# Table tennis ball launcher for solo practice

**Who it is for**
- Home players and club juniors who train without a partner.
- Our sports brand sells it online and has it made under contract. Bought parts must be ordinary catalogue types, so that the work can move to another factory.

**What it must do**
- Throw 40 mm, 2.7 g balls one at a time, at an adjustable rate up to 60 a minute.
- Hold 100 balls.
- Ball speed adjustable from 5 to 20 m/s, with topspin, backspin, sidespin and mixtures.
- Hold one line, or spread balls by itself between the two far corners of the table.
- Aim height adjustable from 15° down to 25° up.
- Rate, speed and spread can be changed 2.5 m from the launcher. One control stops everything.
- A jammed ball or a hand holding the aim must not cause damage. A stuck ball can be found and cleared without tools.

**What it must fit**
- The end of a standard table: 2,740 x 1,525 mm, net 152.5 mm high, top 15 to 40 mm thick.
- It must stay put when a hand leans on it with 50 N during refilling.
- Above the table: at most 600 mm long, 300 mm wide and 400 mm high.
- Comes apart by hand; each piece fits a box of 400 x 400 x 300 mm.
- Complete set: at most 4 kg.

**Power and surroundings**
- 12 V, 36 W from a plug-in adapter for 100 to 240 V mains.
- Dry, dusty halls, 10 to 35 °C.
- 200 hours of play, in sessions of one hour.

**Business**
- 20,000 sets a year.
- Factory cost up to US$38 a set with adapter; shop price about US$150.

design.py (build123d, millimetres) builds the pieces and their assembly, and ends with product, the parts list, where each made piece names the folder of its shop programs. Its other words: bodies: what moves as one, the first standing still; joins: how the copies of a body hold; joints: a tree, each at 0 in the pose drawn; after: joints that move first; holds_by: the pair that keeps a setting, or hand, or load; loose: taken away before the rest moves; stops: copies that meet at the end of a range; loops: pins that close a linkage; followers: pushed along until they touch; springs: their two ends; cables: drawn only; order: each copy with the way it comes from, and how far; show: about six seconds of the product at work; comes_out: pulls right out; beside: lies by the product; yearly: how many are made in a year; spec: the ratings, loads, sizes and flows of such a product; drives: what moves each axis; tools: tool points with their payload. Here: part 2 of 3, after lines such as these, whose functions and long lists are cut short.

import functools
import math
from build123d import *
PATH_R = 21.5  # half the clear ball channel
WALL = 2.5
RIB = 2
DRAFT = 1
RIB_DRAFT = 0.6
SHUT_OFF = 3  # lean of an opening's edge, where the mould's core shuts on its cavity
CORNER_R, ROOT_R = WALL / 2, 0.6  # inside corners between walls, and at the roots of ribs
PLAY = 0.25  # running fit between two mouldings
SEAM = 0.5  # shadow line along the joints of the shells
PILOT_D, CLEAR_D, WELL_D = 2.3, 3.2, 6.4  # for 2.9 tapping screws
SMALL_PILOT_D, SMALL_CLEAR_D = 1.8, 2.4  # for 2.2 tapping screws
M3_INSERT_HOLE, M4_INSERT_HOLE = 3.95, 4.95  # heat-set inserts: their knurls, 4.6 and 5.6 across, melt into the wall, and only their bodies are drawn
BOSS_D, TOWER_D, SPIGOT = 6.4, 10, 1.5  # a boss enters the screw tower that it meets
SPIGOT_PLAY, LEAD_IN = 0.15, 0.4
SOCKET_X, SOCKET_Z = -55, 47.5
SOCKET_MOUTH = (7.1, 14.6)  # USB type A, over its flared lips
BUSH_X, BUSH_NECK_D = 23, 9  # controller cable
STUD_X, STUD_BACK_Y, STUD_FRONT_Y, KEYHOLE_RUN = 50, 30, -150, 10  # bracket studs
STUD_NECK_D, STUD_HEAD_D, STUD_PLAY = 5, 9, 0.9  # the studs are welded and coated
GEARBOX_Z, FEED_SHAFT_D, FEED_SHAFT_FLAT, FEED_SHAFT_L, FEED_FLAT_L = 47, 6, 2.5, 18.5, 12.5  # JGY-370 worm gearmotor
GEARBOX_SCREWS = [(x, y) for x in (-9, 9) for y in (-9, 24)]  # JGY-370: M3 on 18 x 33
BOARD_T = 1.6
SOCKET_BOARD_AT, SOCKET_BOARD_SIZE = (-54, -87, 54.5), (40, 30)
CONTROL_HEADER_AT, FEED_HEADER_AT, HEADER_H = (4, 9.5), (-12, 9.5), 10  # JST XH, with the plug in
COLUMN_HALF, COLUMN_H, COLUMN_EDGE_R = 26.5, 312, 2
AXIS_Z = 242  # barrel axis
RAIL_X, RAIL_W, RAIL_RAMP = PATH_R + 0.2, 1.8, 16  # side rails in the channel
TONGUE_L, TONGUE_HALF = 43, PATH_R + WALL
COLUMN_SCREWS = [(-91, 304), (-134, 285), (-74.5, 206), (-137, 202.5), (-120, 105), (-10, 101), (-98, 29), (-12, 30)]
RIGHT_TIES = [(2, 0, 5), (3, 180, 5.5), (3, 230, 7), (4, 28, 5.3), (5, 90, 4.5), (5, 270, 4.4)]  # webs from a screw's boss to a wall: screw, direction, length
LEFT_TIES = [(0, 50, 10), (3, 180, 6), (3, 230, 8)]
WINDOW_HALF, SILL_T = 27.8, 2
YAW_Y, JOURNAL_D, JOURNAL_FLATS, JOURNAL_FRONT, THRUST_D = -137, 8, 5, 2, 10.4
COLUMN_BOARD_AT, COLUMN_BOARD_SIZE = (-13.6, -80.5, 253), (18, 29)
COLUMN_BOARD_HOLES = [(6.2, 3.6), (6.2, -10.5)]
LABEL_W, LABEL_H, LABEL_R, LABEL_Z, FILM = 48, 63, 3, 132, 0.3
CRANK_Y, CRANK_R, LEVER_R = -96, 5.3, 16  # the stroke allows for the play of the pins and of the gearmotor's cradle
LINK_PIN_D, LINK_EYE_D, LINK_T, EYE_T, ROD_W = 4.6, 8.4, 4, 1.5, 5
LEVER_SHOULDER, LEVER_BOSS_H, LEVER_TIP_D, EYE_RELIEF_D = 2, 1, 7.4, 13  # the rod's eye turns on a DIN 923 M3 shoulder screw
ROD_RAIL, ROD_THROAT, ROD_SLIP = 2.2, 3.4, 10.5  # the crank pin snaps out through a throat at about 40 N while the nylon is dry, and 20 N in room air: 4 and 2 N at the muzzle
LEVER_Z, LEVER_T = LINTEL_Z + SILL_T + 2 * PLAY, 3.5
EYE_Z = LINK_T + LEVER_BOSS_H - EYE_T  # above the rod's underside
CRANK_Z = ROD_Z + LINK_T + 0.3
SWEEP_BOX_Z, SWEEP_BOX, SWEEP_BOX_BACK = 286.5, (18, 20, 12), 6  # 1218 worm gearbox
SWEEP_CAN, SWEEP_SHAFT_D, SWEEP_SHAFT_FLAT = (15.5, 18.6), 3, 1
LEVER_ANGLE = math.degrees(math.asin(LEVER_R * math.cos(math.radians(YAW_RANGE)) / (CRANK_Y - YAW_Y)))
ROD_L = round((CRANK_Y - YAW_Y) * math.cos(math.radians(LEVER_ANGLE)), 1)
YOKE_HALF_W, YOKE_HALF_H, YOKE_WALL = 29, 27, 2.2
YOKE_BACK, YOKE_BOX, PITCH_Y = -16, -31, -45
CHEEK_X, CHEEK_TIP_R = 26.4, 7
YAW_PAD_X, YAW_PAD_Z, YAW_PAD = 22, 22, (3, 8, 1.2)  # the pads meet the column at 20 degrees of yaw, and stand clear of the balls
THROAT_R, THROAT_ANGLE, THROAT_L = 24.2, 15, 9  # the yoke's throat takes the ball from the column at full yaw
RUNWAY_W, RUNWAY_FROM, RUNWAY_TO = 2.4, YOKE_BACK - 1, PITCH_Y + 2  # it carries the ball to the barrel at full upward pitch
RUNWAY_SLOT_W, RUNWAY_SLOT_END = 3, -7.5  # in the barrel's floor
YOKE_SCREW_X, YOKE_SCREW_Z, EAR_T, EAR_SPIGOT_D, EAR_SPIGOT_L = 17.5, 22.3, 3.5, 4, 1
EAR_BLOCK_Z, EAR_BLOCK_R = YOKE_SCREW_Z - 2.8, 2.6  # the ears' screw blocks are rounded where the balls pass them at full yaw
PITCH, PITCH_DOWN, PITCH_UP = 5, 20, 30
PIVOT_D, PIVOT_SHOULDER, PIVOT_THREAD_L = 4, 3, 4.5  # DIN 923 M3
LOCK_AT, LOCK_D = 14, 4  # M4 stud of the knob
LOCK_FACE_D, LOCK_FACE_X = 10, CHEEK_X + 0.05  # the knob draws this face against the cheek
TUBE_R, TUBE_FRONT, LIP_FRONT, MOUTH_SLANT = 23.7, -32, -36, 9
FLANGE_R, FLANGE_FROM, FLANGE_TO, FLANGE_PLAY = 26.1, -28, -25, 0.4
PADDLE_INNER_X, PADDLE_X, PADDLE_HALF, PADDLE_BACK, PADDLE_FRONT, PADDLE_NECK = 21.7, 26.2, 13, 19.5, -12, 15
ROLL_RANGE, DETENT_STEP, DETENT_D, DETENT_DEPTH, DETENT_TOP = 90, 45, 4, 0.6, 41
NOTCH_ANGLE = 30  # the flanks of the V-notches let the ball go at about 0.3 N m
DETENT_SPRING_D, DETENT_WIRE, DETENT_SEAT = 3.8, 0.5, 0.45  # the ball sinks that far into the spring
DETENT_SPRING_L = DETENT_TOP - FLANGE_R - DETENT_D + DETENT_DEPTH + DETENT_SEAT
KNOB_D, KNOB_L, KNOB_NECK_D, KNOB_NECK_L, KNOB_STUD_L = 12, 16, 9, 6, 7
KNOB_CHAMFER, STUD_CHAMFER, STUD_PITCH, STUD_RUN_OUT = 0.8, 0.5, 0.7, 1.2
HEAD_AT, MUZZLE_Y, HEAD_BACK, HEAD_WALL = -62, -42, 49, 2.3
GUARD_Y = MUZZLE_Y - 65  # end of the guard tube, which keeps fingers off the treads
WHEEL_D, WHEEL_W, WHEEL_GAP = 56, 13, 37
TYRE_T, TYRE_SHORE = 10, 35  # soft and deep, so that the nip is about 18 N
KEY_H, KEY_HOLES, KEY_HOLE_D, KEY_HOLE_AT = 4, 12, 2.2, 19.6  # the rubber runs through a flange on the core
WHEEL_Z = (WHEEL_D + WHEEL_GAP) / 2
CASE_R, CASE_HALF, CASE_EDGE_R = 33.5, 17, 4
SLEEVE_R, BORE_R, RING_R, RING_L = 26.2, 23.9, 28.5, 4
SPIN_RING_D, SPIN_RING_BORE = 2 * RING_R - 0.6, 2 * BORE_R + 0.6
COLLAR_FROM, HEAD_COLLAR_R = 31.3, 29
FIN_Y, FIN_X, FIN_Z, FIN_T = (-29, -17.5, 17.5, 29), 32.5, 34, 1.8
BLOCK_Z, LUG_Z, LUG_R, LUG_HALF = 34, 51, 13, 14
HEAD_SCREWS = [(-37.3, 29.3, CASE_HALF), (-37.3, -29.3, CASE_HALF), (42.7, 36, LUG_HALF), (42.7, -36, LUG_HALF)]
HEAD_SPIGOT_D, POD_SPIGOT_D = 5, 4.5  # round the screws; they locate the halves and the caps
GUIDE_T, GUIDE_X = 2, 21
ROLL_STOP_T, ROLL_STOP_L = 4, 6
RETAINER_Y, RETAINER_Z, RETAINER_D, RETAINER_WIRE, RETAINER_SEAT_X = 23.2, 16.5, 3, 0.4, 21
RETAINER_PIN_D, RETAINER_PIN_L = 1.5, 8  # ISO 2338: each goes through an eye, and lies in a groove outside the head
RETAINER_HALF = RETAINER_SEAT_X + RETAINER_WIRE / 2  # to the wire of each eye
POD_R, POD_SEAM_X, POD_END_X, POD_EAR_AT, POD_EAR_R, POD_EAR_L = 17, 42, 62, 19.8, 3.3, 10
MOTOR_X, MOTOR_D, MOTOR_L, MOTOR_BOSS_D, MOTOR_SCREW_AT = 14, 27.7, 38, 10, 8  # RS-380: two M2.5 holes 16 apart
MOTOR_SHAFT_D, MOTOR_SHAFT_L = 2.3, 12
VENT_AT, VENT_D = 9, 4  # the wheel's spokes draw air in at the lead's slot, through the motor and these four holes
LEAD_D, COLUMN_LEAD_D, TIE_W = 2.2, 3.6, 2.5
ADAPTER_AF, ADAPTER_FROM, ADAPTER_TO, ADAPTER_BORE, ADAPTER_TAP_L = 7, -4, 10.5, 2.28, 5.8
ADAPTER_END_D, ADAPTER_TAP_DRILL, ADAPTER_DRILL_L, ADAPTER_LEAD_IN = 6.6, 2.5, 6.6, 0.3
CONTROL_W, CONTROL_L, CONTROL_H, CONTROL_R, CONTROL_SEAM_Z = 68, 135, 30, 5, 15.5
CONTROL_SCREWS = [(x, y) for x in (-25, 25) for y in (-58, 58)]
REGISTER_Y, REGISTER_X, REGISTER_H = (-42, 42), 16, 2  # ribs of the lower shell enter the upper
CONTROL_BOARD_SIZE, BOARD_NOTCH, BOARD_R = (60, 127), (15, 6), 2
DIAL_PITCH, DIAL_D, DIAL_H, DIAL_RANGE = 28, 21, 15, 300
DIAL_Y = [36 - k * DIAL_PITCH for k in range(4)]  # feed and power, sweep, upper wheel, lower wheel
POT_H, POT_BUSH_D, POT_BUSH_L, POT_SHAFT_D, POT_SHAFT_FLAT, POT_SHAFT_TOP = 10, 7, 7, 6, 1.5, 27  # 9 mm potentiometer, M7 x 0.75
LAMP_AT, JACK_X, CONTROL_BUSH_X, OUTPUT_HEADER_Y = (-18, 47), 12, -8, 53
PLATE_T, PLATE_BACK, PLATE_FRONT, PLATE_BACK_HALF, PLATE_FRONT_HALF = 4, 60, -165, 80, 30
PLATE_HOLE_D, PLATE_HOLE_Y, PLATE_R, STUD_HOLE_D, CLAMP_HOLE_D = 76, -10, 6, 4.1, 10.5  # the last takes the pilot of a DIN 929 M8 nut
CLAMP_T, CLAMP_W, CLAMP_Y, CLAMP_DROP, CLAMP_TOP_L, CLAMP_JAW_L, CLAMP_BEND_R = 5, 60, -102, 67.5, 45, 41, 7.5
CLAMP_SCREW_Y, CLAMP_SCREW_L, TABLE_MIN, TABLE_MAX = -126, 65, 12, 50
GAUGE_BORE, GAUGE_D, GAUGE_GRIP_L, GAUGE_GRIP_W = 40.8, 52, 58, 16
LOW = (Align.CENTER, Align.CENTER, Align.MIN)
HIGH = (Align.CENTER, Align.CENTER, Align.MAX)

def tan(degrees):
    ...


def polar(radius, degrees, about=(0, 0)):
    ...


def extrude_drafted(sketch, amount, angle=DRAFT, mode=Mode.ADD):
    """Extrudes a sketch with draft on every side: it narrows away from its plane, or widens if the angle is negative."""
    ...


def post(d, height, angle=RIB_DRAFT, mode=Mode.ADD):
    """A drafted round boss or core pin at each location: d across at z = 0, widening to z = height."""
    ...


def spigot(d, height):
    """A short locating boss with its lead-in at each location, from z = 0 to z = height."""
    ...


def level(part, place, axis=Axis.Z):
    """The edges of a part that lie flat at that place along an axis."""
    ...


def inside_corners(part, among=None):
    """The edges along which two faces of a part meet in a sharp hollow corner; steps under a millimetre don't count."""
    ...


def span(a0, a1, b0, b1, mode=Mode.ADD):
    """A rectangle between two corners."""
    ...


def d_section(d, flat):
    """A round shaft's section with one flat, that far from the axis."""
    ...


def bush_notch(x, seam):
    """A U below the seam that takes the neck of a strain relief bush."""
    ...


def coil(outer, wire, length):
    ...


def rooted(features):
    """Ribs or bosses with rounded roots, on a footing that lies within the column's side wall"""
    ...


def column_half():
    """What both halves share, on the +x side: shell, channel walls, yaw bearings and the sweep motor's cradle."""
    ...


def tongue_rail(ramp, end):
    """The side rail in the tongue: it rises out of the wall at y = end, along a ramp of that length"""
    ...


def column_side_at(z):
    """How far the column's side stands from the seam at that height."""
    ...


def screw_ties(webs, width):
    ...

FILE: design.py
def make_column_right():
    with BuildPart() as bosses:
        add(screw_ties(RIGHT_TIES, BOSS_D - 1.4))
        with Locations(Plane.YZ.offset(-SPIGOT)), Locations(Pos(COLUMN_SCREWS[0]) * Rot(Z=-90), *COLUMN_SCREWS[1:]):
            post(BOSS_D, COLUMN_HALF + SPIGOT)
    with BuildPart() as half:
        add([column_half(), rooted(bosses.part), tongue_rail(0.5, TONGUE_L - 1.5)])  # the rail carries the deflector's face on, without a step
        for y, z in COLUMN_SCREWS:
            with Locations(Plane.YZ.offset(-SPIGOT) * Pos(y, z)):
                post(PILOT_D + 0.15, column_side_at(z) + SPIGOT - WALL - 0.4, -0.5, Mode.SUBTRACT)
    return half.part


def make_column_left():
    board = Plane.YZ * Pos(*COLUMN_BOARD_AT[1:], -COLUMN_BOARD_AT[0])
    with BuildPart() as towers:
        add(screw_ties(LEFT_TIES, TOWER_D - 2))
        with Locations(Plane.YZ), Locations(*COLUMN_SCREWS):
            post(TOWER_D - 0.6, COLUMN_HALF)
        with Locations(board), Locations(*COLUMN_BOARD_HOLES):
            post(5, COLUMN_HALF)
            post(SMALL_PILOT_D, 7, -0.5, Mode.SUBTRACT)
    with BuildPart() as half:
        add([column_half(), rooted(towers.part), tongue_rail(RAIL_RAMP, TONGUE_L - 6)])  # the rail starts behind the ball's turn
        with Locations(Plane.YZ.offset(SPIGOT)), Locations(*COLUMN_SCREWS):
            post(BOSS_D + 0.3, -SPIGOT, 5, Mode.SUBTRACT)
            Cylinder(CLEAR_D / 2, 8, mode=Mode.SUBTRACT)
            with Locations((0, 0, WALL)):
                post(WELL_D - 0.4, COLUMN_HALF, mode=Mode.SUBTRACT)
        mirror(about=Plane.YZ, mode=Mode.REPLACE)
    return half.part


def make_column_board():
    with BuildPart() as board:
        with BuildSketch():
            RectangleRounded(*COLUMN_BOARD_SIZE, BOARD_R)
            with Locations(*COLUMN_BOARD_HOLES):
                Circle(SMALL_CLEAR_D / 2, mode=Mode.SUBTRACT)
        extrude(amount=BOARD_T)
    return board.part


def make_column_label():
    """Printed with the warning to run the launcher only out of small children's reach."""
    with BuildPart() as label:
        with BuildSketch():
            RectangleRounded(LABEL_W, LABEL_H, LABEL_R)
        extrude(amount=FILM)
    return label.part


# ======================================================================== sweep drive

def make_sweep_crank():
    height = SWEEP_BOX_Z - 0.5 - CRANK_Z
    with BuildPart() as crank:
        with BuildSketch():
            with Locations((CRANK_R / 2, 0)):
                SlotCenterToCenter(CRANK_R, 7.4)
        extrude(amount=3)
        with Locations((0, 0, 3)):
            post(6.6, height - 3, -DRAFT)
        with Locations((CRANK_R, 0)):
            Cylinder(LINK_PIN_D / 2, LINK_T + 0.5, align=HIGH)
            Cylinder(SMALL_PILOT_D / 2, 2 * LINK_T + 1, mode=Mode.SUBTRACT)
        with BuildSketch():  # pressed on the 3 mm D-shaft
            d_section(SWEEP_SHAFT_D - 0.1, SWEEP_SHAFT_FLAT - 0.04)
        extrude(amount=height, mode=Mode.SUBTRACT)
        with Locations((0, 0, height)):
            post(SWEEP_SHAFT_D + 0.8, -0.8, -45, Mode.SUBTRACT)
    return crank.part


def make_sweep_rod():
    """The crank pin sits between two throats of a slot: if the head is forced aside, the pin snaps out and spares the gearmotor.
    The next stroke runs the yoke against its pads, and the crank drives the pin back into its seat."""
    hole = LINK_PIN_D + PLAY
    beyond = math.sqrt(hole ** 2 - ROD_THROAT ** 2)
    with BuildPart() as rod:
        with BuildSketch():
            span(0, ROD_L, -ROD_W / 2, ROD_W / 2)
            SlotCenterToCenter(2 * ROD_SLIP, hole + 2 * ROD_RAIL)
            with Locations((ROD_L, 0)):
                Circle(LINK_EYE_D / 2)
            Circle(hole / 2, mode=Mode.SUBTRACT)
            with GridLocations(ROD_SLIP + beyond, 0, 2, 1):
                SlotCenterToCenter(ROD_SLIP - beyond, hole, mode=Mode.SUBTRACT)
        extrude(amount=LINK_T)
        with BuildSketch(Plane.XY.offset(LINK_T)):  # the eye steps up over the lever's boss
            span(ROD_L - EYE_RELIEF_D / 2 - 3, ROD_L, -ROD_W / 2, ROD_W / 2)
            with Locations((ROD_L, 0)):
                Circle(LINK_EYE_D / 2)
        extrude(amount=LEVER_BOSS_H)
        with Locations((ROD_L, 0)):
            Cylinder(EYE_RELIEF_D / 2, EYE_Z, align=LOW, mode=Mode.SUBTRACT)
            Cylinder((PIVOT_D + PLAY) / 2, EYE_Z + EYE_T, align=LOW, mode=Mode.SUBTRACT)
    return rod.part


def make_sweep_lever():
    with BuildPart() as lever:
        with BuildSketch():
            with Locations((LEVER_R / 2 + 1, 0)):
                SlotCenterToCenter(LEVER_R - 2, LEVER_TIP_D)
            with Locations(Rot(Z=-LEVER_ANGLE)):
                with Locations((0, 1.8)):  # the hub is set back from the column's front wall
                    Circle(JOURNAL_D / 2 + 2)
                add(journal_flats(), mode=Mode.SUBTRACT)  # a push fit, without backlash
        extrude(amount=LEVER_T)
        with Locations((LEVER_R, 0, LEVER_T + LEVER_BOSS_H)):
            Cylinder(LEVER_TIP_D / 2, LEVER_BOSS_H, align=HIGH)
            Hole(M3_INSERT_HOLE / 2)
    return lever.part


def journal_flats():
    with BuildSketch() as flats:
        Circle(JOURNAL_D / 2)
        span(-JOURNAL_FLATS / 2, JOURNAL_FLATS / 2, -JOURNAL_FRONT, JOURNAL_D, Mode.INTERSECT)
    return flats.sketch


# ======================================================================== knuckle

def make_yaw_pivot():
    """Screwed behind the yoke, one above and one below; its journal turns in the column."""
    ear_z, flats_z = YOKE_HALF_H - EAR_T, LEVER_Z - AXIS_Z
    half_w = YOKE_SCREW_X + 2.7
    with BuildPart() as pivot:
        with BuildSketch(Plane.XY.offset(YOKE_HALF_H)) as ear:
            Polygon((-half_w, YOKE_BACK - 1), (half_w, YOKE_BACK - 1), (half_w, YOKE_BACK + 8), (3, THRUST_D / 2 + 0.1), (-3, THRUST_D / 2 + 0.1), (-half_w, YOKE_BACK + 8), align=None)
        extrude_drafted(ear, -EAR_T, RIB_DRAFT)
        with BuildSketch(Plane.XY.offset(YOKE_HALF_H)) as blocks:
            for side in (-1, 1):
                span(side * (YOKE_SCREW_X - 2.7), side * half_w, YOKE_BACK - 1, YOKE_BACK + 8)
        extrude_drafted(blocks, EAR_BLOCK_Z - YOKE_HALF_H, RIB_DRAFT)
        fillet(level(pivot, EAR_BLOCK_Z).filter_by(Axis.Y).sort_by(Axis.X)[1:3], EAR_BLOCK_R)
        split(bisect_by=Plane.XZ.offset(-YOKE_BACK), keep=Keep.BOTTOM)
        with Locations((0, 0, YOKE_HALF_H)):
            Cylinder(THRUST_D / 2, WINDOW_HALF - YOKE_HALF_H - THRUST_D / 2 * tan(RIB_DRAFT), align=LOW)  # thrust collar
            Cylinder(JOURNAL_D / 2, flats_z - YOKE_HALF_H, align=LOW)
        with BuildSketch(Plane.XY.offset(flats_z)):
            add(journal_flats())
        extrude(amount=LEVER_T - 0.1)
        chamfer(pivot.faces().sort_by(Axis.Z)[-1].edges(), 0.3)
        with Locations((0, 0, ear_z)):
            Cylinder(SMALL_PILOT_D / 2, 12, align=LOW, mode=Mode.SUBTRACT)
        with Locations(Plane.XZ.offset(-YOKE_BACK)), Locations((-YOKE_SCREW_X, YOKE_SCREW_Z), (YOKE_SCREW_X, YOKE_SCREW_Z)):
            spigot(EAR_SPIGOT_D, EAR_SPIGOT_L)
            Cylinder(SMALL_PILOT_D / 2, 13, mode=Mode.SUBTRACT)
    return pivot.part


def yoke_room():
    with BuildPart() as room:
        with BuildSketch(Plane.XZ.offset(WALL - YOKE_BACK)) as section:
            RectangleRounded(2 * CHEEK_X, 2 * (YOKE_HALF_H - YOKE_WALL) - 0.2, 0.8)
        extrude_drafted(section, 40, -0.5)
    return room.part


def yoke_throat():
    """A funnel through the yoke's back; it runs on over the runway as a ramp"""
    with BuildPart() as throat:
        with Locations(Plane.XZ.offset(-YOKE_BACK)):
            post(2 * THROAT_R, THROAT_L, -THROAT_ANGLE)
    return throat.part


def cheek_holes():
    """Both pivot holes, and on the knob's side the slot whose ends stop the pitch."""
    slot_w = LOCK_D + 0.4
    short = math.degrees((slot_w - LOCK_D) / 2 / LOCK_AT)
    with BuildPart() as holes:
        with Locations(Plane.YZ * Pos(PITCH_Y, 0)):
            Cylinder((PIVOT_D + PLAY) / 2, 2 * YOKE_HALF_W + 2)
        with BuildSketch(Plane.YZ):
            with BuildLine(mode=Mode.PRIVATE) as middle:
                CenterArc((PITCH_Y, 0), LOCK_AT, short - PITCH_UP, PITCH_UP + PITCH_DOWN - 2 * short)
            SlotArc(middle.edge(), slot_w)
        extrude(amount=YOKE_HALF_W + 1)
    return holes.part


def make_yoke():
    with BuildPart() as yoke:
        with BuildSketch(Plane.YZ):
            reach = CHEEK_TIP_R * 2.1
            Polygon((YOKE_BACK, YOKE_HALF_H), (YOKE_BOX, YOKE_HALF_H - 0.15), (PITCH_Y - reach + 4, 0), (YOKE_BOX, 0.15 - YOKE_HALF_H), (YOKE_BACK, -YOKE_HALF_H), align=None)
            fillet(vertices().sort_by(Axis.X)[0], CHEEK_TIP_R)
        extrude(amount=YOKE_HALF_W, both=True)
        add(yoke_room(), mode=Mode.SUBTRACT)
        with BuildSketch(Plane.XZ.offset(-RUNWAY_FROM)) as runway:  # carries the ball to the barrel
            span(-RUNWAY_W / 2, RUNWAY_W / 2, 1 - YOKE_HALF_H, -PATH_R - 0.3)
        extrude_drafted(runway, RUNWAY_FROM - RUNWAY_TO, RIB_DRAFT)
        add(yoke_throat(), mode=Mode.SUBTRACT)
        with Locations(Plane.XZ.offset(-YOKE_BACK)):
            with GridLocations(2 * YAW_PAD_X, 2 * YAW_PAD_Z, 2, 2):
                Box(*YAW_PAD, align=HIGH)
            with GridLocations(2 * YOKE_SCREW_X, 2 * YOKE_SCREW_Z, 2, 2):
                Cylinder(SMALL_CLEAR_D / 2, WALL, align=LOW, mode=Mode.SUBTRACT)
                Cylinder((EAR_SPIGOT_D + SPIGOT_PLAY) / 2, EAR_SPIGOT_L + 0.1, align=LOW, mode=Mode.SUBTRACT)
        add(cheek_holes(), mode=Mode.SUBTRACT)
    return yoke.part


def barrel_bore():
    with BuildPart() as bore:
        with Locations(Plane.XZ.offset(-4)):
            post(2 * PATH_R - 0.1, 4 - LIP_FRONT + 1)
    return bore.part


def runway_slot():
    """Takes the yoke's runway as the barrel tips down; its sides lean, and lead the runway in"""
    with BuildPart() as slot:
        with BuildSketch(Plane.XZ.offset(-RUNWAY_SLOT_END)) as end:
            span(-RUNWAY_SLOT_W / 2, RUNWAY_SLOT_W / 2, -TUBE_R - 1, 1 - PATH_R)
        extrude_drafted(end, RUNWAY_SLOT_END - 5, -SHUT_OFF)
    return slot.part


PADDLE_INSIDE = Plane((PADDLE_INNER_X, 0, 0), z_dir=(1, -tan(RIB_DRAFT), 0))
BARREL_MOUTH = Plane((0, 0.5, 0), z_dir=(0, -1, -tan(MOUTH_SLANT)))  # cut back above, for the upward pitch


def make_barrel():
    notch_root = FLANGE_R - DETENT_DEPTH - DETENT_D / 2 * (1 / math.cos(math.radians(NOTCH_ANGLE)) - 1)
    with BuildPart() as paddle:
        with BuildSketch(Plane.YZ.offset(PADDLE_X)) as outline:
            span(4, PADDLE_BACK, -PADDLE_HALF, PADDLE_HALF)
            fillet(vertices(), 4)
            with Locations((PADDLE_FRONT / 2 + PADDLE_HALF / 2, 0)):
                SlotOverall(PADDLE_HALF - PADDLE_FRONT, PADDLE_NECK)
        extrude_drafted(outline, -PADDLE_X + PATH_R - 1, -2)
        split(bisect_by=PADDLE_INSIDE)
    with BuildPart() as barrel:
        with Locations(Plane.XZ.offset(-FLANGE_TO)):
            post(2 * TUBE_R, FLANGE_TO - 5, -0.5)
        split(bisect_by=BARREL_MOUTH)
        with Locations(Plane.XZ.offset(-FLANGE_TO)):
            Cylinder(FLANGE_R, FLANGE_TO - FLANGE_FROM, align=LOW)
            with Locations((0, 0, FLANGE_TO - FLANGE_FROM)):
                post(2 * TUBE_R, FLANGE_FROM - LIP_FRONT, -DRAFT)
        with BuildSketch(Plane.XZ.offset(-FLANGE_TO)):  # V-notches of the detent
            with PolarLocations(notch_root, 2 * ROLL_RANGE // DETENT_STEP + 1, 0, 2 * ROLL_RANGE, endpoint=True):
                Polygon((0, 0), polar(DETENT_D, NOTCH_ANGLE - 90), polar(DETENT_D, 90 - NOTCH_ANGLE), align=None)
        extrude(amount=FLANGE_TO - FLANGE_FROM, mode=Mode.SUBTRACT)
        with BuildSketch(Plane.XZ.offset(-TUBE_FRONT)) as relief:  # the lip that is left stops the roll
            span(-ROLL_STOP_T / 2, 30, -30, 30)
        extrude_drafted(relief, TUBE_FRONT - LIP_FRONT + 1, -RIB_DRAFT, Mode.SUBTRACT)
        add([paddle.part, paddle.part.mirror(Plane.YZ)])
        add([barrel_bore(), runway_slot()], mode=Mode.SUBTRACT)
        with Locations(Plane.YZ):
            Cylinder(M3_INSERT_HOLE / 2, 2 * PADDLE_X, mode=Mode.SUBTRACT)
            with Locations((LOCK_AT, 0)):
                with Locations((0, 0, LOCK_FACE_X)):
                    Cylinder(LOCK_FACE_D / 2, 1, align=HIGH)
                Cylinder(M4_INSERT_HOLE / 2, LOCK_FACE_X, align=LOW, mode=Mode.SUBTRACT)
    return barrel.part


def make_pitch_knob():
    """Origin on the face that bears on the cheek; the M4 stud points to -z."""
    top = KNOB_NECK_L + KNOB_L
    with BuildPart() as knob:
        with BuildSketch(Plane.XZ):
            Polygon((0, -KNOB_STUD_L), (LOCK_D / 2, -KNOB_STUD_L), (LOCK_D / 2, 0), (KNOB_NECK_D / 2, 0), (KNOB_NECK_D / 2, KNOB_NECK_L), (KNOB_D / 2, KNOB_NECK_L), (KNOB_D / 2, top), (0, top), align=None)
        revolve(axis=Axis.Z)
        chamfer(knob.edges().filter_by(GeomType.CIRCLE).group_by(SortBy.RADIUS)[-1], KNOB_CHAMFER)
        chamfer(knob.edges().sort_by(Axis.Z)[0], STUD_CHAMFER)
    return knob.part


# ======================================================================== head

def drum(radius, y0, y1, corner=0.0):
    """Half a cylinder about the barrel's axis on the +x side, with draft on its ends."""
    with BuildPart() as body:
        with BuildSketch(Plane.YZ) as side_view:
            span(y0, y1, -radius - 2, radius + 2)
        extrude_drafted(side_view, radius + 1, 0.5)
        Cylinder(radius, 5 * HEAD_BACK, rotation=(90, 0, 180), mode=Mode.INTERSECT)
        if corner:
            fillet(body.edges().filter_by(GeomType.ELLIPSE), corner)
    return body.part


def wheel_case(inset=0.0):
    with BuildPart() as body:
        with BuildSketch(Plane.YZ) as side_view:
            SlotCenterToCenter(2 * WHEEL_Z, 2 * (CASE_R - inset), rotation=90)
        extrude_drafted(side_view, CASE_HALF - inset, 2)
        fillet(body.edges().group_by(Axis.X)[-1], CASE_EDGE_R - inset)
    return body.part


def head_lugs(inset=0.0):
    with BuildPart() as body:
        with BuildSketch(Plane.YZ) as side_view:
            span(CASE_R - 12 + inset, HEAD_BACK - 0.5 - inset, inset - LUG_Z, LUG_Z - inset)
            fillet(side_view.vertices().group_by(Axis.X)[-1], LUG_R - inset)
        extrude_drafted(side_view, LUG_HALF - inset, 2)
        if not inset:
            fillet(body.edges().group_by(Axis.X)[-1], 1.5)
    return body.part


def muzzle_flare():
    with BuildPart() as flare:
        with Locations(Plane.XZ.offset(-MUZZLE_Y - 2.2) * Rot(Z=180)):
            post(2 * BORE_R - 0.1, 5, 6)
    return flare.part


def guard_tube():
    """Half the tube that grows out of the muzzle, on the +x side; the ring at its end carries the spin ring."""
    bore = SPIN_RING_BORE / 2
    with BuildPart() as tube:
        add([drum(bore + HEAD_WALL, GUARD_Y + 1, MUZZLE_Y + 2), drum(RING_R, GUARD_Y, GUARD_Y + RING_L)])
        add(drum(bore, GUARD_Y - 1, MUZZLE_Y + 3), mode=Mode.SUBTRACT)
    return tube.part


@functools.cache
def head_rooms():
    """All that the core forms in a head half: wheel case, bore, flange groove and the hollows of block and lugs."""
    groove_from, groove_to = FLANGE_FROM - HEAD_AT - 0.35, FLANGE_TO - HEAD_AT + 0.35
    with BuildPart() as lug_room:
        add(head_lugs(HEAD_WALL))
        split(bisect_by=Plane((0, CASE_R + 0.15, 0), z_dir=(-tan(0.5), 1, 0)))
        with BuildSketch(Plane.YZ) as collar:
            span(0, HEAD_BACK + 5, 0.4 - HEAD_COLLAR_R, HEAD_COLLAR_R - 0.4)
        extrude_drafted(collar, LUG_HALF, -RIB_DRAFT, Mode.SUBTRACT)
        fillet(lug_room.edges().group_by(Axis.X)[-1], ROOT_R)
    with BuildPart() as rooms:
        add([wheel_case(HEAD_WALL), drum(BORE_R, MUZZLE_Y + 1, HEAD_BACK + 3), muzzle_flare()])
        add([drum(FLANGE_R + FLANGE_PLAY, groove_from, groove_to, FLANGE_PLAY), drum(FLANGE_R + FLANGE_PLAY, groove_to + 1.7, HEAD_BACK - HEAD_WALL, CORNER_R), lug_room.part])
        with BuildSketch(Plane.YZ) as pocket:
            span(MUZZLE_Y + HEAD_WALL + 0.4, -CASE_R - 0.2, 0.6 - SLEEVE_R, SLEEVE_R - 0.6)
        extrude_drafted(pocket, CASE_HALF - HEAD_WALL - 0.6, DRAFT)
    return rooms.part


DETENT_Y, DETENT_ROOM = (FLANGE_FROM + FLANGE_TO) / 2 - HEAD_AT, DETENT_D / 2 + 0.1


def detent_pocket():
    with BuildPart() as pocket:
        with BuildSketch(Plane.YZ):
            span(DETENT_Y - DETENT_ROOM, DETENT_Y + DETENT_ROOM, FLANGE_R - 1, DETENT_TOP)
        extrude(amount=DETENT_ROOM)
    return pocket.part


def detent_hood(play=0.0):
    """The back and top of the detent's pocket reach across the seam, so that ball and spring stay in the open right half"""
    with BuildSketch() as hood:
        span(DETENT_Y + DETENT_ROOM - play, DETENT_Y + DETENT_ROOM + 1.5 + play, HEAD_COLLAR_R + 0.5 - play, DETENT_TOP + 1.5 + play)
        span(CASE_R + PLAY - play, DETENT_Y + DETENT_ROOM, DETENT_TOP - play, DETENT_TOP + 1.5 + play)
    return hood.sketch


def head_half(side):
    """What both halves share, on the +x side; the motor pod is above (side 1) or below (side -1)."""
    pod = Plane.YZ * Pos(0, side * WHEEL_Z)
    ears = [(-POD_EAR_AT, 0), (POD_EAR_AT, 0)]
    stop_back = TUBE_FRONT - HEAD_AT - 0.4
    with BuildPart() as fins:
        with BuildSketch(Plane.XZ):
            with BuildLine():
                ThreePointArc((CASE_HALF - 0.5, -FIN_Z), (FIN_X, 0), (CASE_HALF - 0.5, FIN_Z))
                Polyline((CASE_HALF - 0.5, FIN_Z), (5, FIN_Z + 1), (5, -FIN_Z - 1), (CASE_HALF - 0.5, -FIN_Z))
            make_face()
        extrude(amount=CASE_R, both=True)
        with BuildSketch(Plane.YZ.offset(FIN_X + 1)) as strips:
            with Locations(*[(y, 0) for y in FIN_Y]):
                Rectangle(FIN_T - 0.2, 3 * FIN_Z)
        extrude_drafted(strips, -FIN_X, -DRAFT, Mode.INTERSECT)
    with BuildPart() as detent_ribs:
        with BuildSketch(Plane.YZ) as plan:
            span(DETENT_Y + DETENT_ROOM, DETENT_Y + DETENT_ROOM + 1.5, HEAD_COLLAR_R - 1, DETENT_TOP + 1.5)
            for z in (DETENT_TOP, DETENT_TOP - 7):
                span(CASE_R - 1, DETENT_Y + DETENT_ROOM + 1, z, z + 1.5)
        extrude_drafted(plan, LUG_HALF - 1.2, -RIB_DRAFT)
    with BuildPart() as half:
        add([wheel_case(), drum(SLEEVE_R, MUZZLE_Y + 1, HEAD_BACK - 1)])
        with BuildSketch(Plane.YZ) as block:
            span(MUZZLE_Y + 0.4, 8 - CASE_R, -BLOCK_Z, BLOCK_Z)
            fillet(block.vertices().group_by(Axis.X)[0], 1.5)
        extrude_drafted(block, CASE_HALF)
        fillet(inside_corners(half, level(half, CASE_HALF, Axis.X)).sort_by(SortBy.LENGTH)[-2:], CORNER_R)  # along the sleeve
        add([fins.part, drum(RING_R, MUZZLE_Y, MUZZLE_Y + RING_L)])
        fillet([edge for edge in half.edges(Select.NEW) if edge.length > 2 * WALL and edge.center().Y > MUZZLE_Y + 1], ROOT_R)  # roots of the fins, and behind the ring
        add([head_lugs(), drum(HEAD_COLLAR_R, COLLAR_FROM, HEAD_BACK)])
        fillet(half.edges(Select.NEW).sort_by(SortBy.LENGTH)[-1], ROOT_R)  # before the collar
        with BuildSketch(Plane.YZ) as seat:  # carries the retainer's pin
            span(FIN_Y[2], FIN_Y[3], RETAINER_Z - 3.6, RETAINER_Z + 3.6)
        extrude_drafted(seat, RETAINER_SEAT_X)
        add(head_rooms(), mode=Mode.SUBTRACT)
        with BuildSketch(Plane.YZ.offset(GUIDE_X)):  # centres the ball
            span(MUZZLE_Y + RING_L, LIP_FRONT - HEAD_AT - 1, -GUIDE_T / 2, GUIDE_T / 2)
            if side > 0:  # its thick end stops the roll
                span(stop_back - ROLL_STOP_L, stop_back, -ROLL_STOP_T / 2, ROLL_STOP_T / 2)
        extrude(amount=BORE_R + 0.5 - GUIDE_X)
        fillet(half.edges(Select.NEW).sort_by(SortBy.LENGTH)[-2:], ROOT_R)
        add(detent_ribs.part)
        with Locations(Plane.YZ), Locations(*[(y, z) for y, z, reach in HEAD_SCREWS if reach == LUG_HALF]):
            post(8.4, LUG_HALF - 1.6)
        add(detent_pocket(), mode=Mode.SUBTRACT)
        with Locations(Plane.YZ * Pos(RETAINER_Y, RETAINER_Z, RETAINER_SEAT_X)):  # the retainer is threaded through the closed head
            Cylinder(RETAINER_D / 2 + 0.3, 2 * RETAINER_SEAT_X, mode=Mode.SUBTRACT)
            Box(RETAINER_PIN_L + PLAY, RETAINER_PIN_D + 0.1, RETAINER_PIN_D, align=HIGH, mode=Mode.SUBTRACT)
        with Locations(pod * Pos(0, 0, POD_SEAM_X)):  # motor pod with its two screw ribs
            post(2 * POD_R - 0.6, CASE_HALF - 1 - POD_SEAM_X)
            fillet(half.edges(Select.NEW), ROOT_R)
            with Locations(*ears):
                post(2 * POD_EAR_R, CASE_HALF - 1 - POD_SEAM_X)
        with BuildSketch(Plane(pod * Pos(0, 0, POD_SEAM_X))) as web:
            Rectangle(2 * POD_EAR_AT, 3.6)
        extrude_drafted(web, CASE_HALF - 1 - POD_SEAM_X, -RIB_DRAFT)
        with Locations(pod * Pos(0, 0, MOTOR_X - WALL)):
            post(2 * POD_R - 1.4, CASE_HALF - 1 - MOTOR_X + WALL, 3)
            fillet(half.edges(Select.NEW), CORNER_R)
        with Locations(pod * Pos(0, 0, MOTOR_X)):
            post(MOTOR_D + 0.7, POD_SEAM_X, mode=Mode.SUBTRACT)
            fillet(inside_corners(half, half.edges(Select.LAST)), RIB / 2)
            Cylinder(MOTOR_BOSS_D / 2 + 0.05, WALL, align=HIGH, mode=Mode.SUBTRACT)
            with GridLocations(2 * MOTOR_SCREW_AT, 0, 2, 1):
                Cylinder(1.4, WALL, align=HIGH, mode=Mode.SUBTRACT)
            with PolarLocations(VENT_AT, 4, 45):
                Cylinder(VENT_D / 2, WALL, align=HIGH, mode=Mode.SUBTRACT)
        with Locations(pod * Pos(0, 0, POD_SEAM_X)), Locations(*ears):
            spigot(POD_SPIGOT_D, SPIGOT)
            with Locations((0, 0, SPIGOT)):
                post(PILOT_D + 0.15, CASE_HALF - POD_SEAM_X, -0.5, Mode.SUBTRACT)
        add(guard_tube())
    return half.part


def make_head_right():
    with BuildPart() as half:
        add(head_half(1))
        with BuildSketch(Plane.YZ):
            add(detent_hood())
        extrude(amount=-DETENT_ROOM)
        for y, z, reach in HEAD_SCREWS:
            with Locations(Plane.YZ * Pos(y, z)):
                spigot(HEAD_SPIGOT_D, -SPIGOT)
                with Locations((0, 0, -SPIGOT)):
                    post(PILOT_D + 0.1, reach - HEAD_WALL + SPIGOT, -0.5, Mode.SUBTRACT)
    return half.part


def make_head_left():
    with BuildPart() as half:
        add(head_half(-1))
        with BuildSketch(Plane.YZ):
            add(detent_hood(PLAY))
        extrude(amount=DETENT_ROOM + PLAY, mode=Mode.SUBTRACT)
        for y, z, reach in HEAD_SCREWS:
            with Locations(Plane.YZ * Pos(y, z)):
                Cylinder((HEAD_SPIGOT_D + SPIGOT_PLAY) / 2, SPIGOT + 0.2, align=LOW, mode=Mode.SUBTRACT)
            with Locations(Plane.YZ * Pos(y, z, reach - 2.6)):
                post(CLEAR_D, -reach, 0.5, Mode.SUBTRACT)
                post(WELL_D - 0.6, 4, DRAFT, Mode.SUBTRACT)
        mirror(about=Plane.YZ, mode=Mode.REPLACE)
    return half.part


def make_spin_ring():
    with BuildPart() as ring:
        with BuildSketch():
            Circle(SPIN_RING_D / 2)
            Circle(SPIN_RING_BORE / 2, mode=Mode.SUBTRACT)
        extrude(amount=FILM)
    return ring.part


def lead_slot():
    with BuildPart() as slot:
        with BuildSketch() as plan:
            span(POD_R - 4, POD_R + 1, -2.1, 2.1)
        extrude_drafted(plan, POD_END_X - POD_SEAM_X - 3.4, SHUT_OFF)
    return slot.part


def make_pod_cap():
    height = POD_END_X - POD_SEAM_X
    with BuildPart() as cap:
        post(2 * POD_R - 0.6, height, -DRAFT)
        fillet(cap.edges().group_by(Axis.Z)[-1], 1.5)
        chamfer(cap.edges().group_by(Axis.Z)[0], 0.3)
        with BuildSketch() as web:
            Rectangle(3.6, 2 * POD_EAR_AT)
        extrude_drafted(web, POD_EAR_L)
        with GridLocations(0, 2 * POD_EAR_AT, 1, 2):
            post(2 * POD_EAR_R, POD_EAR_L, -DRAFT)
            post(CLEAR_D - 0.1, POD_EAR_L, mode=Mode.SUBTRACT)
            Cylinder((POD_SPIGOT_D + SPIGOT_PLAY) / 2, SPIGOT + 0.2, align=LOW, mode=Mode.SUBTRACT)
        post(MOTOR_D + 1.4, height - RIB, -DRAFT, Mode.SUBTRACT)
        fillet(level(cap, height - RIB), RIB / 2)
        add(lead_slot(), mode=Mode.SUBTRACT)
    return cap.part


def core_rim():
    """The wheel core's rim as a solid, with the pierced flange that locks the tyre."""
    rim = WHEEL_D / 2 - TYRE_T
    with BuildPart() as body:
        with BuildSketch(Plane.XZ):
            Polygon((0, -WHEEL_W / 2), (rim - 0.1, -WHEEL_W / 2), (rim, -1), (rim + KEY_H, -1), (rim + KEY_H, 1), (rim, 1), (rim - 0.1, WHEEL_W / 2), (0, WHEEL_W / 2), align=None)
        revolve(axis=Axis.Z)
        with PolarLocations(KEY_HOLE_AT, KEY_HOLES):
            Cylinder(KEY_HOLE_D / 2, 2, mode=Mode.SUBTRACT)
    return body.part


def make_wheel_core():
    rim, hub_top = WHEEL_D / 2 - TYRE_T - RIB, 3
    with BuildPart() as core:
        add(core_rim())
        with Locations((0, 0, ADAPTER_FROM)):
            post(2 * rim - 0.3, WHEEL_W, DRAFT, Mode.SUBTRACT)
        with BuildSketch(Plane.XY.offset(hub_top - 2)) as spokes:
            with PolarLocations(0, 3, 30, 180):
                Rectangle(2 * rim + 1.5, 1.2)
        extrude_drafted(spokes, ADAPTER_FROM - hub_top + 1, -DRAFT)
        with Locations((0, 0, hub_top)):
            post(12, ADAPTER_FROM - hub_top - 1, DRAFT)
            post(ADAPTER_AF + 2.2, -1.3, -45, Mode.SUBTRACT)
        with BuildSketch(Plane.XY.offset(ADAPTER_FROM)):
            RegularPolygon(ADAPTER_AF / 2 + 0.08, 6, major_radius=False)
        extrude(amount=hub_top - ADAPTER_FROM, mode=Mode.SUBTRACT)
        Cylinder(1.7, WHEEL_W, mode=Mode.SUBTRACT)
    return core.part


def make_tyre():
    with BuildPart() as tyre:
        Cylinder(WHEEL_D / 2, WHEEL_W)
        chamfer(tyre.edges().filter_by(GeomType.CIRCLE), 0.4)
        add(core_rim(), mode=Mode.SUBTRACT)
    return tyre.part


def make_shaft_adapter():
    """Hexagon bar: one end is pressed on the motor's shaft, the other is tapped M3."""
    length = ADAPTER_TO - ADAPTER_FROM
    with BuildPart() as adapter:
        with BuildSketch():
            RegularPolygon(ADAPTER_AF / 2, 6, major_radius=False)
        extrude(amount=length)
        with BuildSketch(Plane.XZ):
            end, bore, drill = ADAPTER_END_D / 2, ADAPTER_BORE / 2, ADAPTER_TAP_DRILL / 2
            Polygon((bore + ADAPTER_LEAD_IN, length), (bore, length - ADAPTER_LEAD_IN), (bore, ADAPTER_DRILL_L + 0.05), (drill, ADAPTER_DRILL_L), (drill, ADAPTER_TAP_L), (1.5, ADAPTER_TAP_L), (1.5, 0),
                    (end, 0), (end + 1, 1), (end + 1, length - 1), (end, length), align=None)
        revolve(axis=Axis.Z, mode=Mode.INTERSECT)
    return adapter.part


def make_retainer_spring():
    """A tension spring with an eye at each end."""
    eye, length = (RETAINER_D - RETAINER_WIRE) / 2, 2 * RETAINER_HALF
    body_from = RETAINER_D - 2 * RETAINER_WIRE
    with BuildPart() as spring:
        with Locations((0, 0, body_from)):
            add(coil(RETAINER_D, RETAINER_WIRE, length - 2 * body_from))
        with Locations((0, 0, eye), (0, 0, length - eye)):
            Torus(eye, RETAINER_WIRE / 2, rotation=(90, 0, 0))
    return spring.part

def make_detent_spring():
    return coil(DETENT_SPRING_D, DETENT_WIRE, DETENT_SPRING_L)


# ======================================================================== controller

def control_body(height, inset=0.0):
    """One shell of the controller as a solid, from the seam up (height > 0) or down."""
    with BuildPart() as body:
        with BuildSketch(Plane.XY.offset(CONTROL_SEAM_Z)) as plan:
            RectangleRounded(CONTROL_W - 2 * inset, CONTROL_L - 2 * inset, CONTROL_R - inset)
        extrude_drafted(plan, height - math.copysign(inset, height), 2)
        fillet(body.edges().group_by(Axis.Z)[-1 if height > 0 else 0], 3 - inset)
    return body.part


def control_notches():
    """At the cable end: the bush lies below the seam, the power jack above it."""
    with BuildPart() as notches:
        with BuildSketch(Plane.XZ.offset(-CONTROL_L / 2 - 1)):
            bush_notch(CONTROL_BUSH_X, CONTROL_SEAM_Z)
            span(-CONTROL_W, CONTROL_W, CONTROL_SEAM_Z, CONTROL_H, Mode.SUBTRACT)
            with Locations((JACK_X, CONTROL_SEAM_Z)):
                Trapezoid(10.5, 11.2, 90 - SHUT_OFF, align=LOW[1:])
        extrude(amount=4.5)
        for lean in (-SHUT_OFF, SHUT_OFF):
            split(bisect_by=Plane((0, CONTROL_L / 2 + 0.9, CONTROL_SEAM_Z), z_dir=(0, -1, tan(lean))))
    return notches.part


def register_rib():
    """Origin at the seam on the wall's inner face, which lies toward +x; the tip enters the upper shell"""
    depth = CONTROL_SEAM_Z - RIB / 2
    with BuildPart() as rib:
        with BuildSketch(Plane.XY.offset(REGISTER_H)) as plan:
            span(-1.5, 0.4, -0.6, 0.6)
        extrude_drafted(plan, -REGISTER_H - depth, -RIB_DRAFT)
        with BuildSketch(Plane.XZ):
            Polygon((-SPIGOT_PLAY, 0), (1, 0), (1, REGISTER_H), (-SPIGOT_PLAY - LEAD_IN, REGISTER_H), align=None)
        extrude(amount=1, both=True, mode=Mode.SUBTRACT)
    return rib.part


def make_controller_bottom():
    under = CONTROL_SEAM_Z - BOARD_T
    with BuildPart() as shell:
        add(control_body(-CONTROL_SEAM_Z))
        add(control_body(-CONTROL_SEAM_Z, RIB), mode=Mode.SUBTRACT)
        for turn, wall, places in ((0, CONTROL_W / 2, REGISTER_Y), (90, CONTROL_L / 2, [-1.5 * REGISTER_X]), (180, CONTROL_W / 2, REGISTER_Y), (270, CONTROL_L / 2, [-REGISTER_X, REGISTER_X])):
            with Locations(Rot(Z=turn)), Locations(*[(wall - RIB, along, CONTROL_SEAM_Z) for along in places]):
                add(register_rib())
        with Locations(*[(x, y, under) for x, y in CONTROL_SCREWS]):
            post(TOWER_D - 0.6, 1 - under)
            Cylinder(CLEAR_D / 2, 8, mode=Mode.SUBTRACT)
            with Locations((0, 0, -WALL)):
                post(WELL_D - 0.4, -under, mode=Mode.SUBTRACT)
        with Locations(*[(-10, y - DIAL_PITCH / 2, under) for y in DIAL_Y[:3]]):  # carry the board under the knobs
            post(2.6, 1 - under, DRAFT)
        add(control_notches(), mode=Mode.SUBTRACT)
    return shell.part


def make_controller_top():
    height = CONTROL_H - CONTROL_SEAM_Z
    with BuildPart() as shell:
        add(control_body(height))
        chamfer(shell.edges().group_by(Axis.Z)[0], SEAM)
        add(control_body(height, RIB), mode=Mode.SUBTRACT)
        with Locations(*[(x, y, CONTROL_SEAM_Z) for x, y in CONTROL_SCREWS]):
            post(BOSS_D - 0.4, height - 1)
            post(PILOT_D + 0.1, height - RIB, -0.5, Mode.SUBTRACT)
        with Locations(*[(0, y, CONTROL_SEAM_Z + POT_H) for y in DIAL_Y]):  # seats of the potentiometers
            post(POT_BUSH_D + 3, height - POT_H - 1, 2)
            Cylinder(POT_BUSH_D / 2 + 0.15, height, align=LOW, mode=Mode.SUBTRACT)
        with Locations((*LAMP_AT, CONTROL_H)):
            Cylinder(1.6, 6, mode=Mode.SUBTRACT)
        add(control_notches(), mode=Mode.SUBTRACT)
    return shell.part


def make_controller_board():
    with BuildPart() as board:
        with BuildSketch():
            RectangleRounded(*CONTROL_BOARD_SIZE, BOARD_R)
            with Locations(*CONTROL_SCREWS):
                Circle(CLEAR_D / 2, mode=Mode.SUBTRACT)
            with Locations((CONTROL_BUSH_X, CONTROL_BOARD_SIZE[1] / 2)):  # clears the cable bush
                RectangleRounded(BOARD_NOTCH[0], 2 * BOARD_NOTCH[1], BOARD_R, mode=Mode.SUBTRACT)
            with Locations(*[(x, y) for x in (-4.8, 4.8) for y in DIAL_Y]):  # lugs of the potentiometers
                SlotOverall(1.8, 1.1, rotation=90, mode=Mode.SUBTRACT)
            with Locations((JACK_X, CONTROL_L / 2 - 10.7)):  # tabs of the power jack
                with Locations((0, -3), (0, 3), Location((-4.7, 0), 90)):
                    SlotOverall(3, 1, mode=Mode.SUBTRACT)
        extrude(amount=BOARD_T)
    return board.part


def make_dial_knob():
    with BuildPart() as knob:
        with BuildSketch() as grip:
            Circle(DIAL_D / 2)
            with PolarLocations(DIAL_D / 2 + 2.3, 12, 15):
                Circle(2.9, mode=Mode.SUBTRACT)
        extrude_drafted(grip, DIAL_H, 2)
        post(DIAL_D - 4.4, DIAL_H - RIB, -2, Mode.SUBTRACT)
        with Locations((0, 0, 4)):
            post(POT_SHAFT_D + 3, DIAL_H - 5, DRAFT)
            post(POT_SHAFT_D + 1, 3.2, -9, Mode.SUBTRACT)
        with BuildSketch(Plane.XY.offset(4)):  # pushed on the 6 mm D-shaft
            d_section(POT_SHAFT_D - 0.1, POT_SHAFT_FLAT - 0.04)
        extrude(amount=DIAL_H - RIB - 4, mode=Mode.SUBTRACT)
        with Locations((0, DIAL_D / 4, DIAL_H)):  # pointer
            Box(1.2, DIAL_D / 3, 0.5, align=HIGH, mode=Mode.SUBTRACT)
    return knob.part


# ======================================================================== table bracket

BRACKET_STUDS = [(-STUD_X, STUD_BACK_Y), (STUD_X, STUD_BACK_Y), (0, STUD_FRONT_Y)]
PLATE_CORNERS = [(-PLATE_FRONT_HALF, PLATE_FRONT), (PLATE_FRONT_HALF, PLATE_FRONT), (PLATE_BACK_HALF, PLATE_BACK), (-PLATE_BACK_HALF, PLATE_BACK)]
STUD_NECK_L, STUD_HEAD_L, STUD_SPIGOT_D = WALL + 0.6, 2, 4


def make_bracket_plate():
    with BuildPart() as plate:
        with BuildSketch() as outline:
            Polygon(*PLATE_CORNERS, align=None)
            fillet(outline.vertices(), PLATE_R)
            with Locations((0, PLATE_HOLE_Y)):
                Circle(PLATE_HOLE_D / 2, mode=Mode.SUBTRACT)
            with Locations(*BRACKET_STUDS):
                Circle(STUD_HOLE_D / 2, mode=Mode.SUBTRACT)
        extrude(amount=-PLATE_T)
    return plate.part


def make_bracket_clamp():
    """A Z of strip: its top leg is welded under the plate, its jaw reaches under the table."""
    t, r, top = CLAMP_T, CLAMP_BEND_R, -PLATE_T
    with BuildPart() as clamp:
        with BuildSketch(Plane.YZ):
            with BuildLine():
                FilletPolyline((CLAMP_Y + CLAMP_TOP_L, top - t), (CLAMP_Y, top - t), (CLAMP_Y, -CLAMP_DROP - t), (CLAMP_Y - CLAMP_JAW_L, -CLAMP_DROP - t), radius=[r, r + t])
                FilletPolyline((CLAMP_Y + CLAMP_TOP_L, top), (CLAMP_Y - t, top), (CLAMP_Y - t, -CLAMP_DROP), (CLAMP_Y - CLAMP_JAW_L, -CLAMP_DROP), radius=[r + t, r])
                Line((CLAMP_Y + CLAMP_TOP_L, top - t), (CLAMP_Y + CLAMP_TOP_L, top))
                Line((CLAMP_Y - CLAMP_JAW_L, -CLAMP_DROP - t), (CLAMP_Y - CLAMP_JAW_L, -CLAMP_DROP))
            make_face()
        extrude(amount=CLAMP_W / 2, both=True)
        ends = clamp.edges().filter_by(Axis.Z).group_by(Axis.Y)
        fillet(ends[0] + ends[-1], PLATE_R)
        with Locations((0, CLAMP_SCREW_Y, -CLAMP_DROP)):
            Cylinder(CLAMP_HOLE_D / 2, 3 * t, mode=Mode.SUBTRACT)
    return clamp.part


STUD_PROFILE = [(0, -PLATE_T), (STUD_SPIGOT_D / 2 - 0.3, -PLATE_T), (STUD_SPIGOT_D / 2, 0.3 - PLATE_T), (STUD_SPIGOT_D / 2, 0), (STUD_NECK_D / 2, 0), (STUD_NECK_D / 2, STUD_NECK_L),
                (STUD_HEAD_D / 2, STUD_NECK_L), (STUD_HEAD_D / 2, STUD_NECK_L + STUD_HEAD_L - 0.5), (STUD_HEAD_D / 2 - 0.5, STUD_NECK_L + STUD_HEAD_L), (0, STUD_NECK_L + STUD_HEAD_L)]


def turned(*outline):
    """A solid of revolution about z from its half section."""
    with BuildPart() as part:
        with BuildSketch(Plane.XZ):
            Polygon(*outline, align=None)
        revolve(axis=Axis.Z)
    return part.part


def make_bracket_stud():
    return turned(*STUD_PROFILE)


def make_ball_gauge():
    with BuildPart() as gauge:
        with BuildSketch() as outline:
            Circle(GAUGE_D / 2)
            with Locations((GAUGE_GRIP_L / 2, 0)):
                SlotCenterToCenter(GAUGE_GRIP_L, GAUGE_GRIP_W)
            fillet([v for v in outline.vertices() if 0 < v.X < GAUGE_D / 2], 10)
            Circle(GAUGE_BORE / 2, mode=Mode.SUBTRACT)
            with Locations((GAUGE_GRIP_L, 0)):
                Circle(2.5, mode=Mode.SUBTRACT)
        extrude(amount=WALL)
    return gauge.part


# ======================================================================== bought parts

def pan_screw(d, length, head_d, head_h, point):
    with BuildPart() as screw:
        add(turned((0, -length), (d / 2 - min(point, 0.4 * d), -length), (d / 2, point - length), (d / 2, 0), (head_d / 2, 0), (head_d / 2, 0.55 * head_h), (0.33 * head_d, head_h), (0, head_h)))
        with Locations((0, 0, head_h)), PolarLocations(0, 2, 0, 180):
            Box(head_d / 2, d / 5, 0.6 * head_h, align=HIGH, mode=Mode.SUBTRACT)
    return screw.part


def make_tapping_screw(d, length):
    return pan_screw(d, length, round(1.9 * d, 1), round(0.83 * d, 1), 0.8 * d)


def make_gearbox_screw():
    with BuildPart() as screw:
        add(turned((0, -10), (1.2, -10), (1.5, -9.7), (1.5, -1.86), (3.36, 0), (0, 0)))
        with BuildSketch():
            RegularPolygon(1, 6, major_radius=False)
        extrude(amount=-1.3, mode=Mode.SUBTRACT)
    return screw.part


def make_shoulder_screw(shoulder):
    """DIN 923 M3: origin on the shoulder."""
    tip = -PIVOT_THREAD_L
    with BuildPart() as screw:
        add(turned((0, tip), (1.2, tip), (1.5, tip + 0.3), (1.5, 0), (PIVOT_D / 2, 0), (PIVOT_D / 2, shoulder), (3.5, shoulder), (3.5, shoulder + 1.5), (3.2, shoulder + 1.8), (0, shoulder + 1.8)))
        with Locations((0, 0, shoulder + 1.8)):
            Box(8, 0.8, 0.9, align=HIGH, mode=Mode.SUBTRACT)
    return screw.part


def make_thumb_screw():
    with BuildPart() as screw:
        add(turned((0, -10), (1.6, -10), (2, -9.6), (2, 0), (5.25, 0), (5.25, 9.4), (4.65, 10), (0, 10)))
        with PolarLocations(5.4, 24):
            Cylinder(0.4, 10, align=LOW, mode=Mode.SUBTRACT)
    return screw.part


def ring(bore, outside, z0, z1):
    return turned((bore / 2, z0), (outside / 2, z0), (outside / 2, z1), (bore / 2, z1))


def hex_nut(d, flats, height):
    with BuildPart() as nut:
        with BuildSketch():
            RegularPolygon(flats / 2, 6, major_radius=False)
            Circle(d / 2, mode=Mode.SUBTRACT)
        extrude(amount=height)
    return nut.part


def make_weld_nut():
    """DIN 929 M8: origin on the face that is welded; the pilot points to -z."""
    with BuildPart() as nut:
        add([hex_nut(8, 14, 6.5), ring(8, CLAMP_HOLE_D - 0.1, -0.9, 0)])
    return nut.part


def make_cable_tie(d):
    """Drawn tight round a lead that runs along z, and cut short."""
    with BuildPart() as tie:
        Cylinder(d / 2 + 1, TIE_W)
        with Locations((d / 2 + 2.2, 0, TIE_W / 2)):
            Box(3.6, 4, 4.4, align=HIGH)
        Cylinder(d / 2, TIE_W, mode=Mode.SUBTRACT)
    return tie.part


def make_pin(d, length):
    with BuildPart() as pin:
        Cylinder(d / 2, length, align=LOW)
        chamfer(pin.edges().filter_by(GeomType.CIRCLE), d / 10)
    return pin.part


def make_ball(d):
    with BuildPart() as ball:
        Sphere(d / 2)
    return ball.part


def make_wheel_motor():
    """RS-380: origin on the mounting face, shaft toward -z; both ends have vents, and the end cap two tags."""
    with BuildPart() as motor:
        Cylinder(MOTOR_D / 2, MOTOR_L, align=LOW)
        fillet(motor.edges().group_by(Axis.Z)[0], 1)
        Cylinder(MOTOR_BOSS_D / 2, WALL, align=HIGH)
        with PolarLocations(VENT_AT, 4, 45):
            Cylinder(1.5, 3, align=LOW, mode=Mode.SUBTRACT)
        with Locations((0, 0, MOTOR_L)):
            Cylinder(4.5, 2.8, align=LOW)
            with PolarLocations(9, 4, 45):
                Box(3, 5.5, 3, align=HIGH, mode=Mode.SUBTRACT)
            with GridLocations(0, 22, 1, 2):
                Box(2.8, 0.5, 3.4, align=LOW)
        with GridLocations(0, 2 * MOTOR_SCREW_AT, 1, 2):
            Cylinder(1.25, 4, align=LOW, mode=Mode.SUBTRACT)
        add(make_wheel_motor_rotor(0.05), mode=Mode.SUBTRACT)
    return motor.part


def make_wheel_motor_rotor(play=0.0):
    """Shaft, armature and commutator."""
    r, end = MOTOR_SHAFT_D / 2 + play, MOTOR_L + 3.3
    return turned((0, -MOTOR_SHAFT_L), (r - 0.3, -MOTOR_SHAFT_L), (r, 0.3 - MOTOR_SHAFT_L), (r, 6 - play), (9 + play, 6 - play), (9 + play, 27 + play), (3 + play, 27 + play), (3 + play, 34 + play), (r, 34 + play), (r, end), (0, end))


def make_feed_gearmotor():
    """JGY-370: origin on the mounting face at the output shaft."""
    with BuildPart() as unit:
        with BuildSketch():
            with Locations((0, 8)):
                RectangleRounded(32, 46, 3)
        extrude(amount=-21.5)
        with Locations(Plane.XZ.offset(-31) * Pos(-3.5, -12.5)):
            Cylinder(12.2, 31, align=HIGH)
            Cylinder(3.2, 33, align=HIGH)
            with GridLocations(18, 0, 2, 1):
                Box(0.5, 2, 34.5, align=HIGH)
        with Locations(*GEARBOX_SCREWS):
            Cylinder(1.5, 7, align=HIGH, mode=Mode.SUBTRACT)
        add(make_feed_shaft(0.05), mode=Mode.SUBTRACT)
    return unit.part


def output_shaft(d, flat, length, depth, wheel_d, play):
    """A gearmotor's D-shaft with its worm wheel, which lies inside the case."""
    with BuildPart() as shaft:
        Cylinder(d / 2 + play, depth + play, align=HIGH)
        with Locations((0, 0, -depth / 2)):
            Cylinder(wheel_d / 2 + play, depth / 3 + 2 * play)
        with BuildSketch():
            d_section(d, flat)
        extrude(amount=length)
        chamfer(shaft.edges().group_by(Axis.Z)[-1], 0.3)
    return shaft.part


def make_feed_shaft(play=0.0):
    with BuildPart() as shaft:
        add(output_shaft(FEED_SHAFT_D, FEED_SHAFT_FLAT, FEED_SHAFT_L, 19, 20, play))
        Cylinder(FEED_SHAFT_D / 2, FEED_SHAFT_L - FEED_FLAT_L, align=LOW)
        with Locations((0, 0, FEED_SHAFT_L)):
            Cylinder(1.5, 8, align=HIGH, mode=Mode.SUBTRACT)
    return shaft.part


def make_sweep_gearmotor():
    """1218 worm gearbox with a 030 motor: origin on the underside at the output shaft."""
    width, length, height = SWEEP_BOX
    with BuildPart() as unit:
        with BuildSketch():
            span(-width / 2, width / 2, SWEEP_BOX_BACK - length, SWEEP_BOX_BACK)
        extrude(amount=height)
        with BuildSketch(Plane.XZ.offset(length - SWEEP_BOX_BACK)):
            with Locations((0, height / 2)):
                Circle(SWEEP_CAN[0] / 2)
                Rectangle(width, height, mode=Mode.INTERSECT)
        extrude(amount=SWEEP_CAN[1])
        with Locations((0, SWEEP_BOX_BACK - length - SWEEP_CAN[1], height / 2)), GridLocations(10, 0, 2, 1):
            Box(0.4, 4, 1.6)
        add(make_sweep_shaft(0.05).rotate(Axis.X, 180), mode=Mode.SUBTRACT)
    return unit.part


def make_sweep_shaft(play=0.0):
    return output_shaft(SWEEP_SHAFT_D, SWEEP_SHAFT_FLAT, 7.5, 10, 10, play)


def make_usb_socket():
    """USB type A, upright: origin on the board under the mouth, which faces -y."""
    with BuildPart() as socket:
        Box(5.8, 19.3, 13.8, align=(Align.CENTER, Align.MIN, Align.MIN))
        with Locations((0, 0, SOCKET_BOARD_AT[2] - SOCKET_Z)):
            Box(SOCKET_MOUTH[0], 0.8, SOCKET_MOUTH[1], align=(Align.CENTER, Align.MIN, Align.CENTER))
            Box(4.46, 9, 12, align=(Align.CENTER, Align.MIN, Align.CENTER), mode=Mode.SUBTRACT)
    return socket.part


def make_usb_plug():
    """USB type A, shell 12 x 4.5: origin at the socket's mouth, the lead leaves toward -z."""
    with BuildPart() as plug:
        with Locations((0, 0, -2)):
            Box(4.5, 12, 11, align=LOW)
        with BuildSketch(Plane.XY.offset(-2)):
            RectangleRounded(8, 15.5, 2.5)
        extrude(amount=-22)
        for k in range(3):
            with Locations((0, 0, -24 - 3 * k)):
                Cone(3.2 - 0.3 * k, 3.7 - 0.3 * k, 3, align=HIGH)
    return plug.part


def make_header(ways):
    """JST XH header, pitch 2.5, with its keyed plug in place."""
    with BuildPart() as header:
        Box(2.5 * ways + 2.4, 5.8, 7, align=LOW)
        Box(2.5 * ways + 0.8, 4.1, HEADER_H, align=LOW)
    return header.part


def make_side_header(ways):
    """The same, side entry: the plug comes from +y."""
    with BuildPart() as header:
        Box(2.5 * ways + 2.4, 7, 6.1, align=(Align.CENTER, Align.MAX, Align.MIN))
        with Locations((0, 0, 3)):
            Box(2.5 * ways + 0.8, 6, 4.1)
    return header.part


def make_cable_bush(wall):
    """Bend relief for the 5 mm cable; a cable tie behind it takes the pull. Origin on the wall's outer face, the tail points to +z."""
    neck = BUSH_NECK_D / 2
    return turned((2.5, -wall - 2.2), (6, -wall - 2.2), (6, -wall - 0.2), (neck, -wall - 0.2), (neck, 0), (6, 0), (6, 2), (4.2, 2), (3.3, 12), (2.5, 12))


def make_pot():
    with BuildPart() as pot:
        Box(9.5, 11.3, POT_H, align=LOW)
        Cylinder(POT_BUSH_D / 2, POT_H + POT_BUSH_L, align=LOW)
        add(turned((0, 3), (4.05, 3), (4.05, 6.05), (3.05, 6.05), (3.05, POT_SHAFT_TOP), (0, POT_SHAFT_TOP)), mode=Mode.SUBTRACT)
    return pot.part


def make_pot_shaft():
    with BuildPart() as shaft:
        add(turned((0, 3.05), (4, 3.05), (4, 6), (POT_SHAFT_D / 2, 6), (POT_SHAFT_D / 2, POT_H + POT_BUSH_L + 1), (0, POT_H + POT_BUSH_L + 1)))
        with BuildSketch(Plane.XY.offset(POT_H + POT_BUSH_L + 1)):
            d_section(POT_SHAFT_D, POT_SHAFT_FLAT)
        extrude(amount=POT_SHAFT_TOP + 1 - POT_H - POT_BUSH_L - 1)
    return shaft.part


def make_lamp():
    with BuildPart() as lamp:
        Cylinder(2, CONTROL_H - RIB - CONTROL_SEAM_Z - 0.3, align=LOW)
        Cylinder(1.5, CONTROL_H - CONTROL_SEAM_Z + 1.6, align=LOW)
        fillet(lamp.edges().group_by(Axis.Z)[-1], 1.4)
    return lamp.part
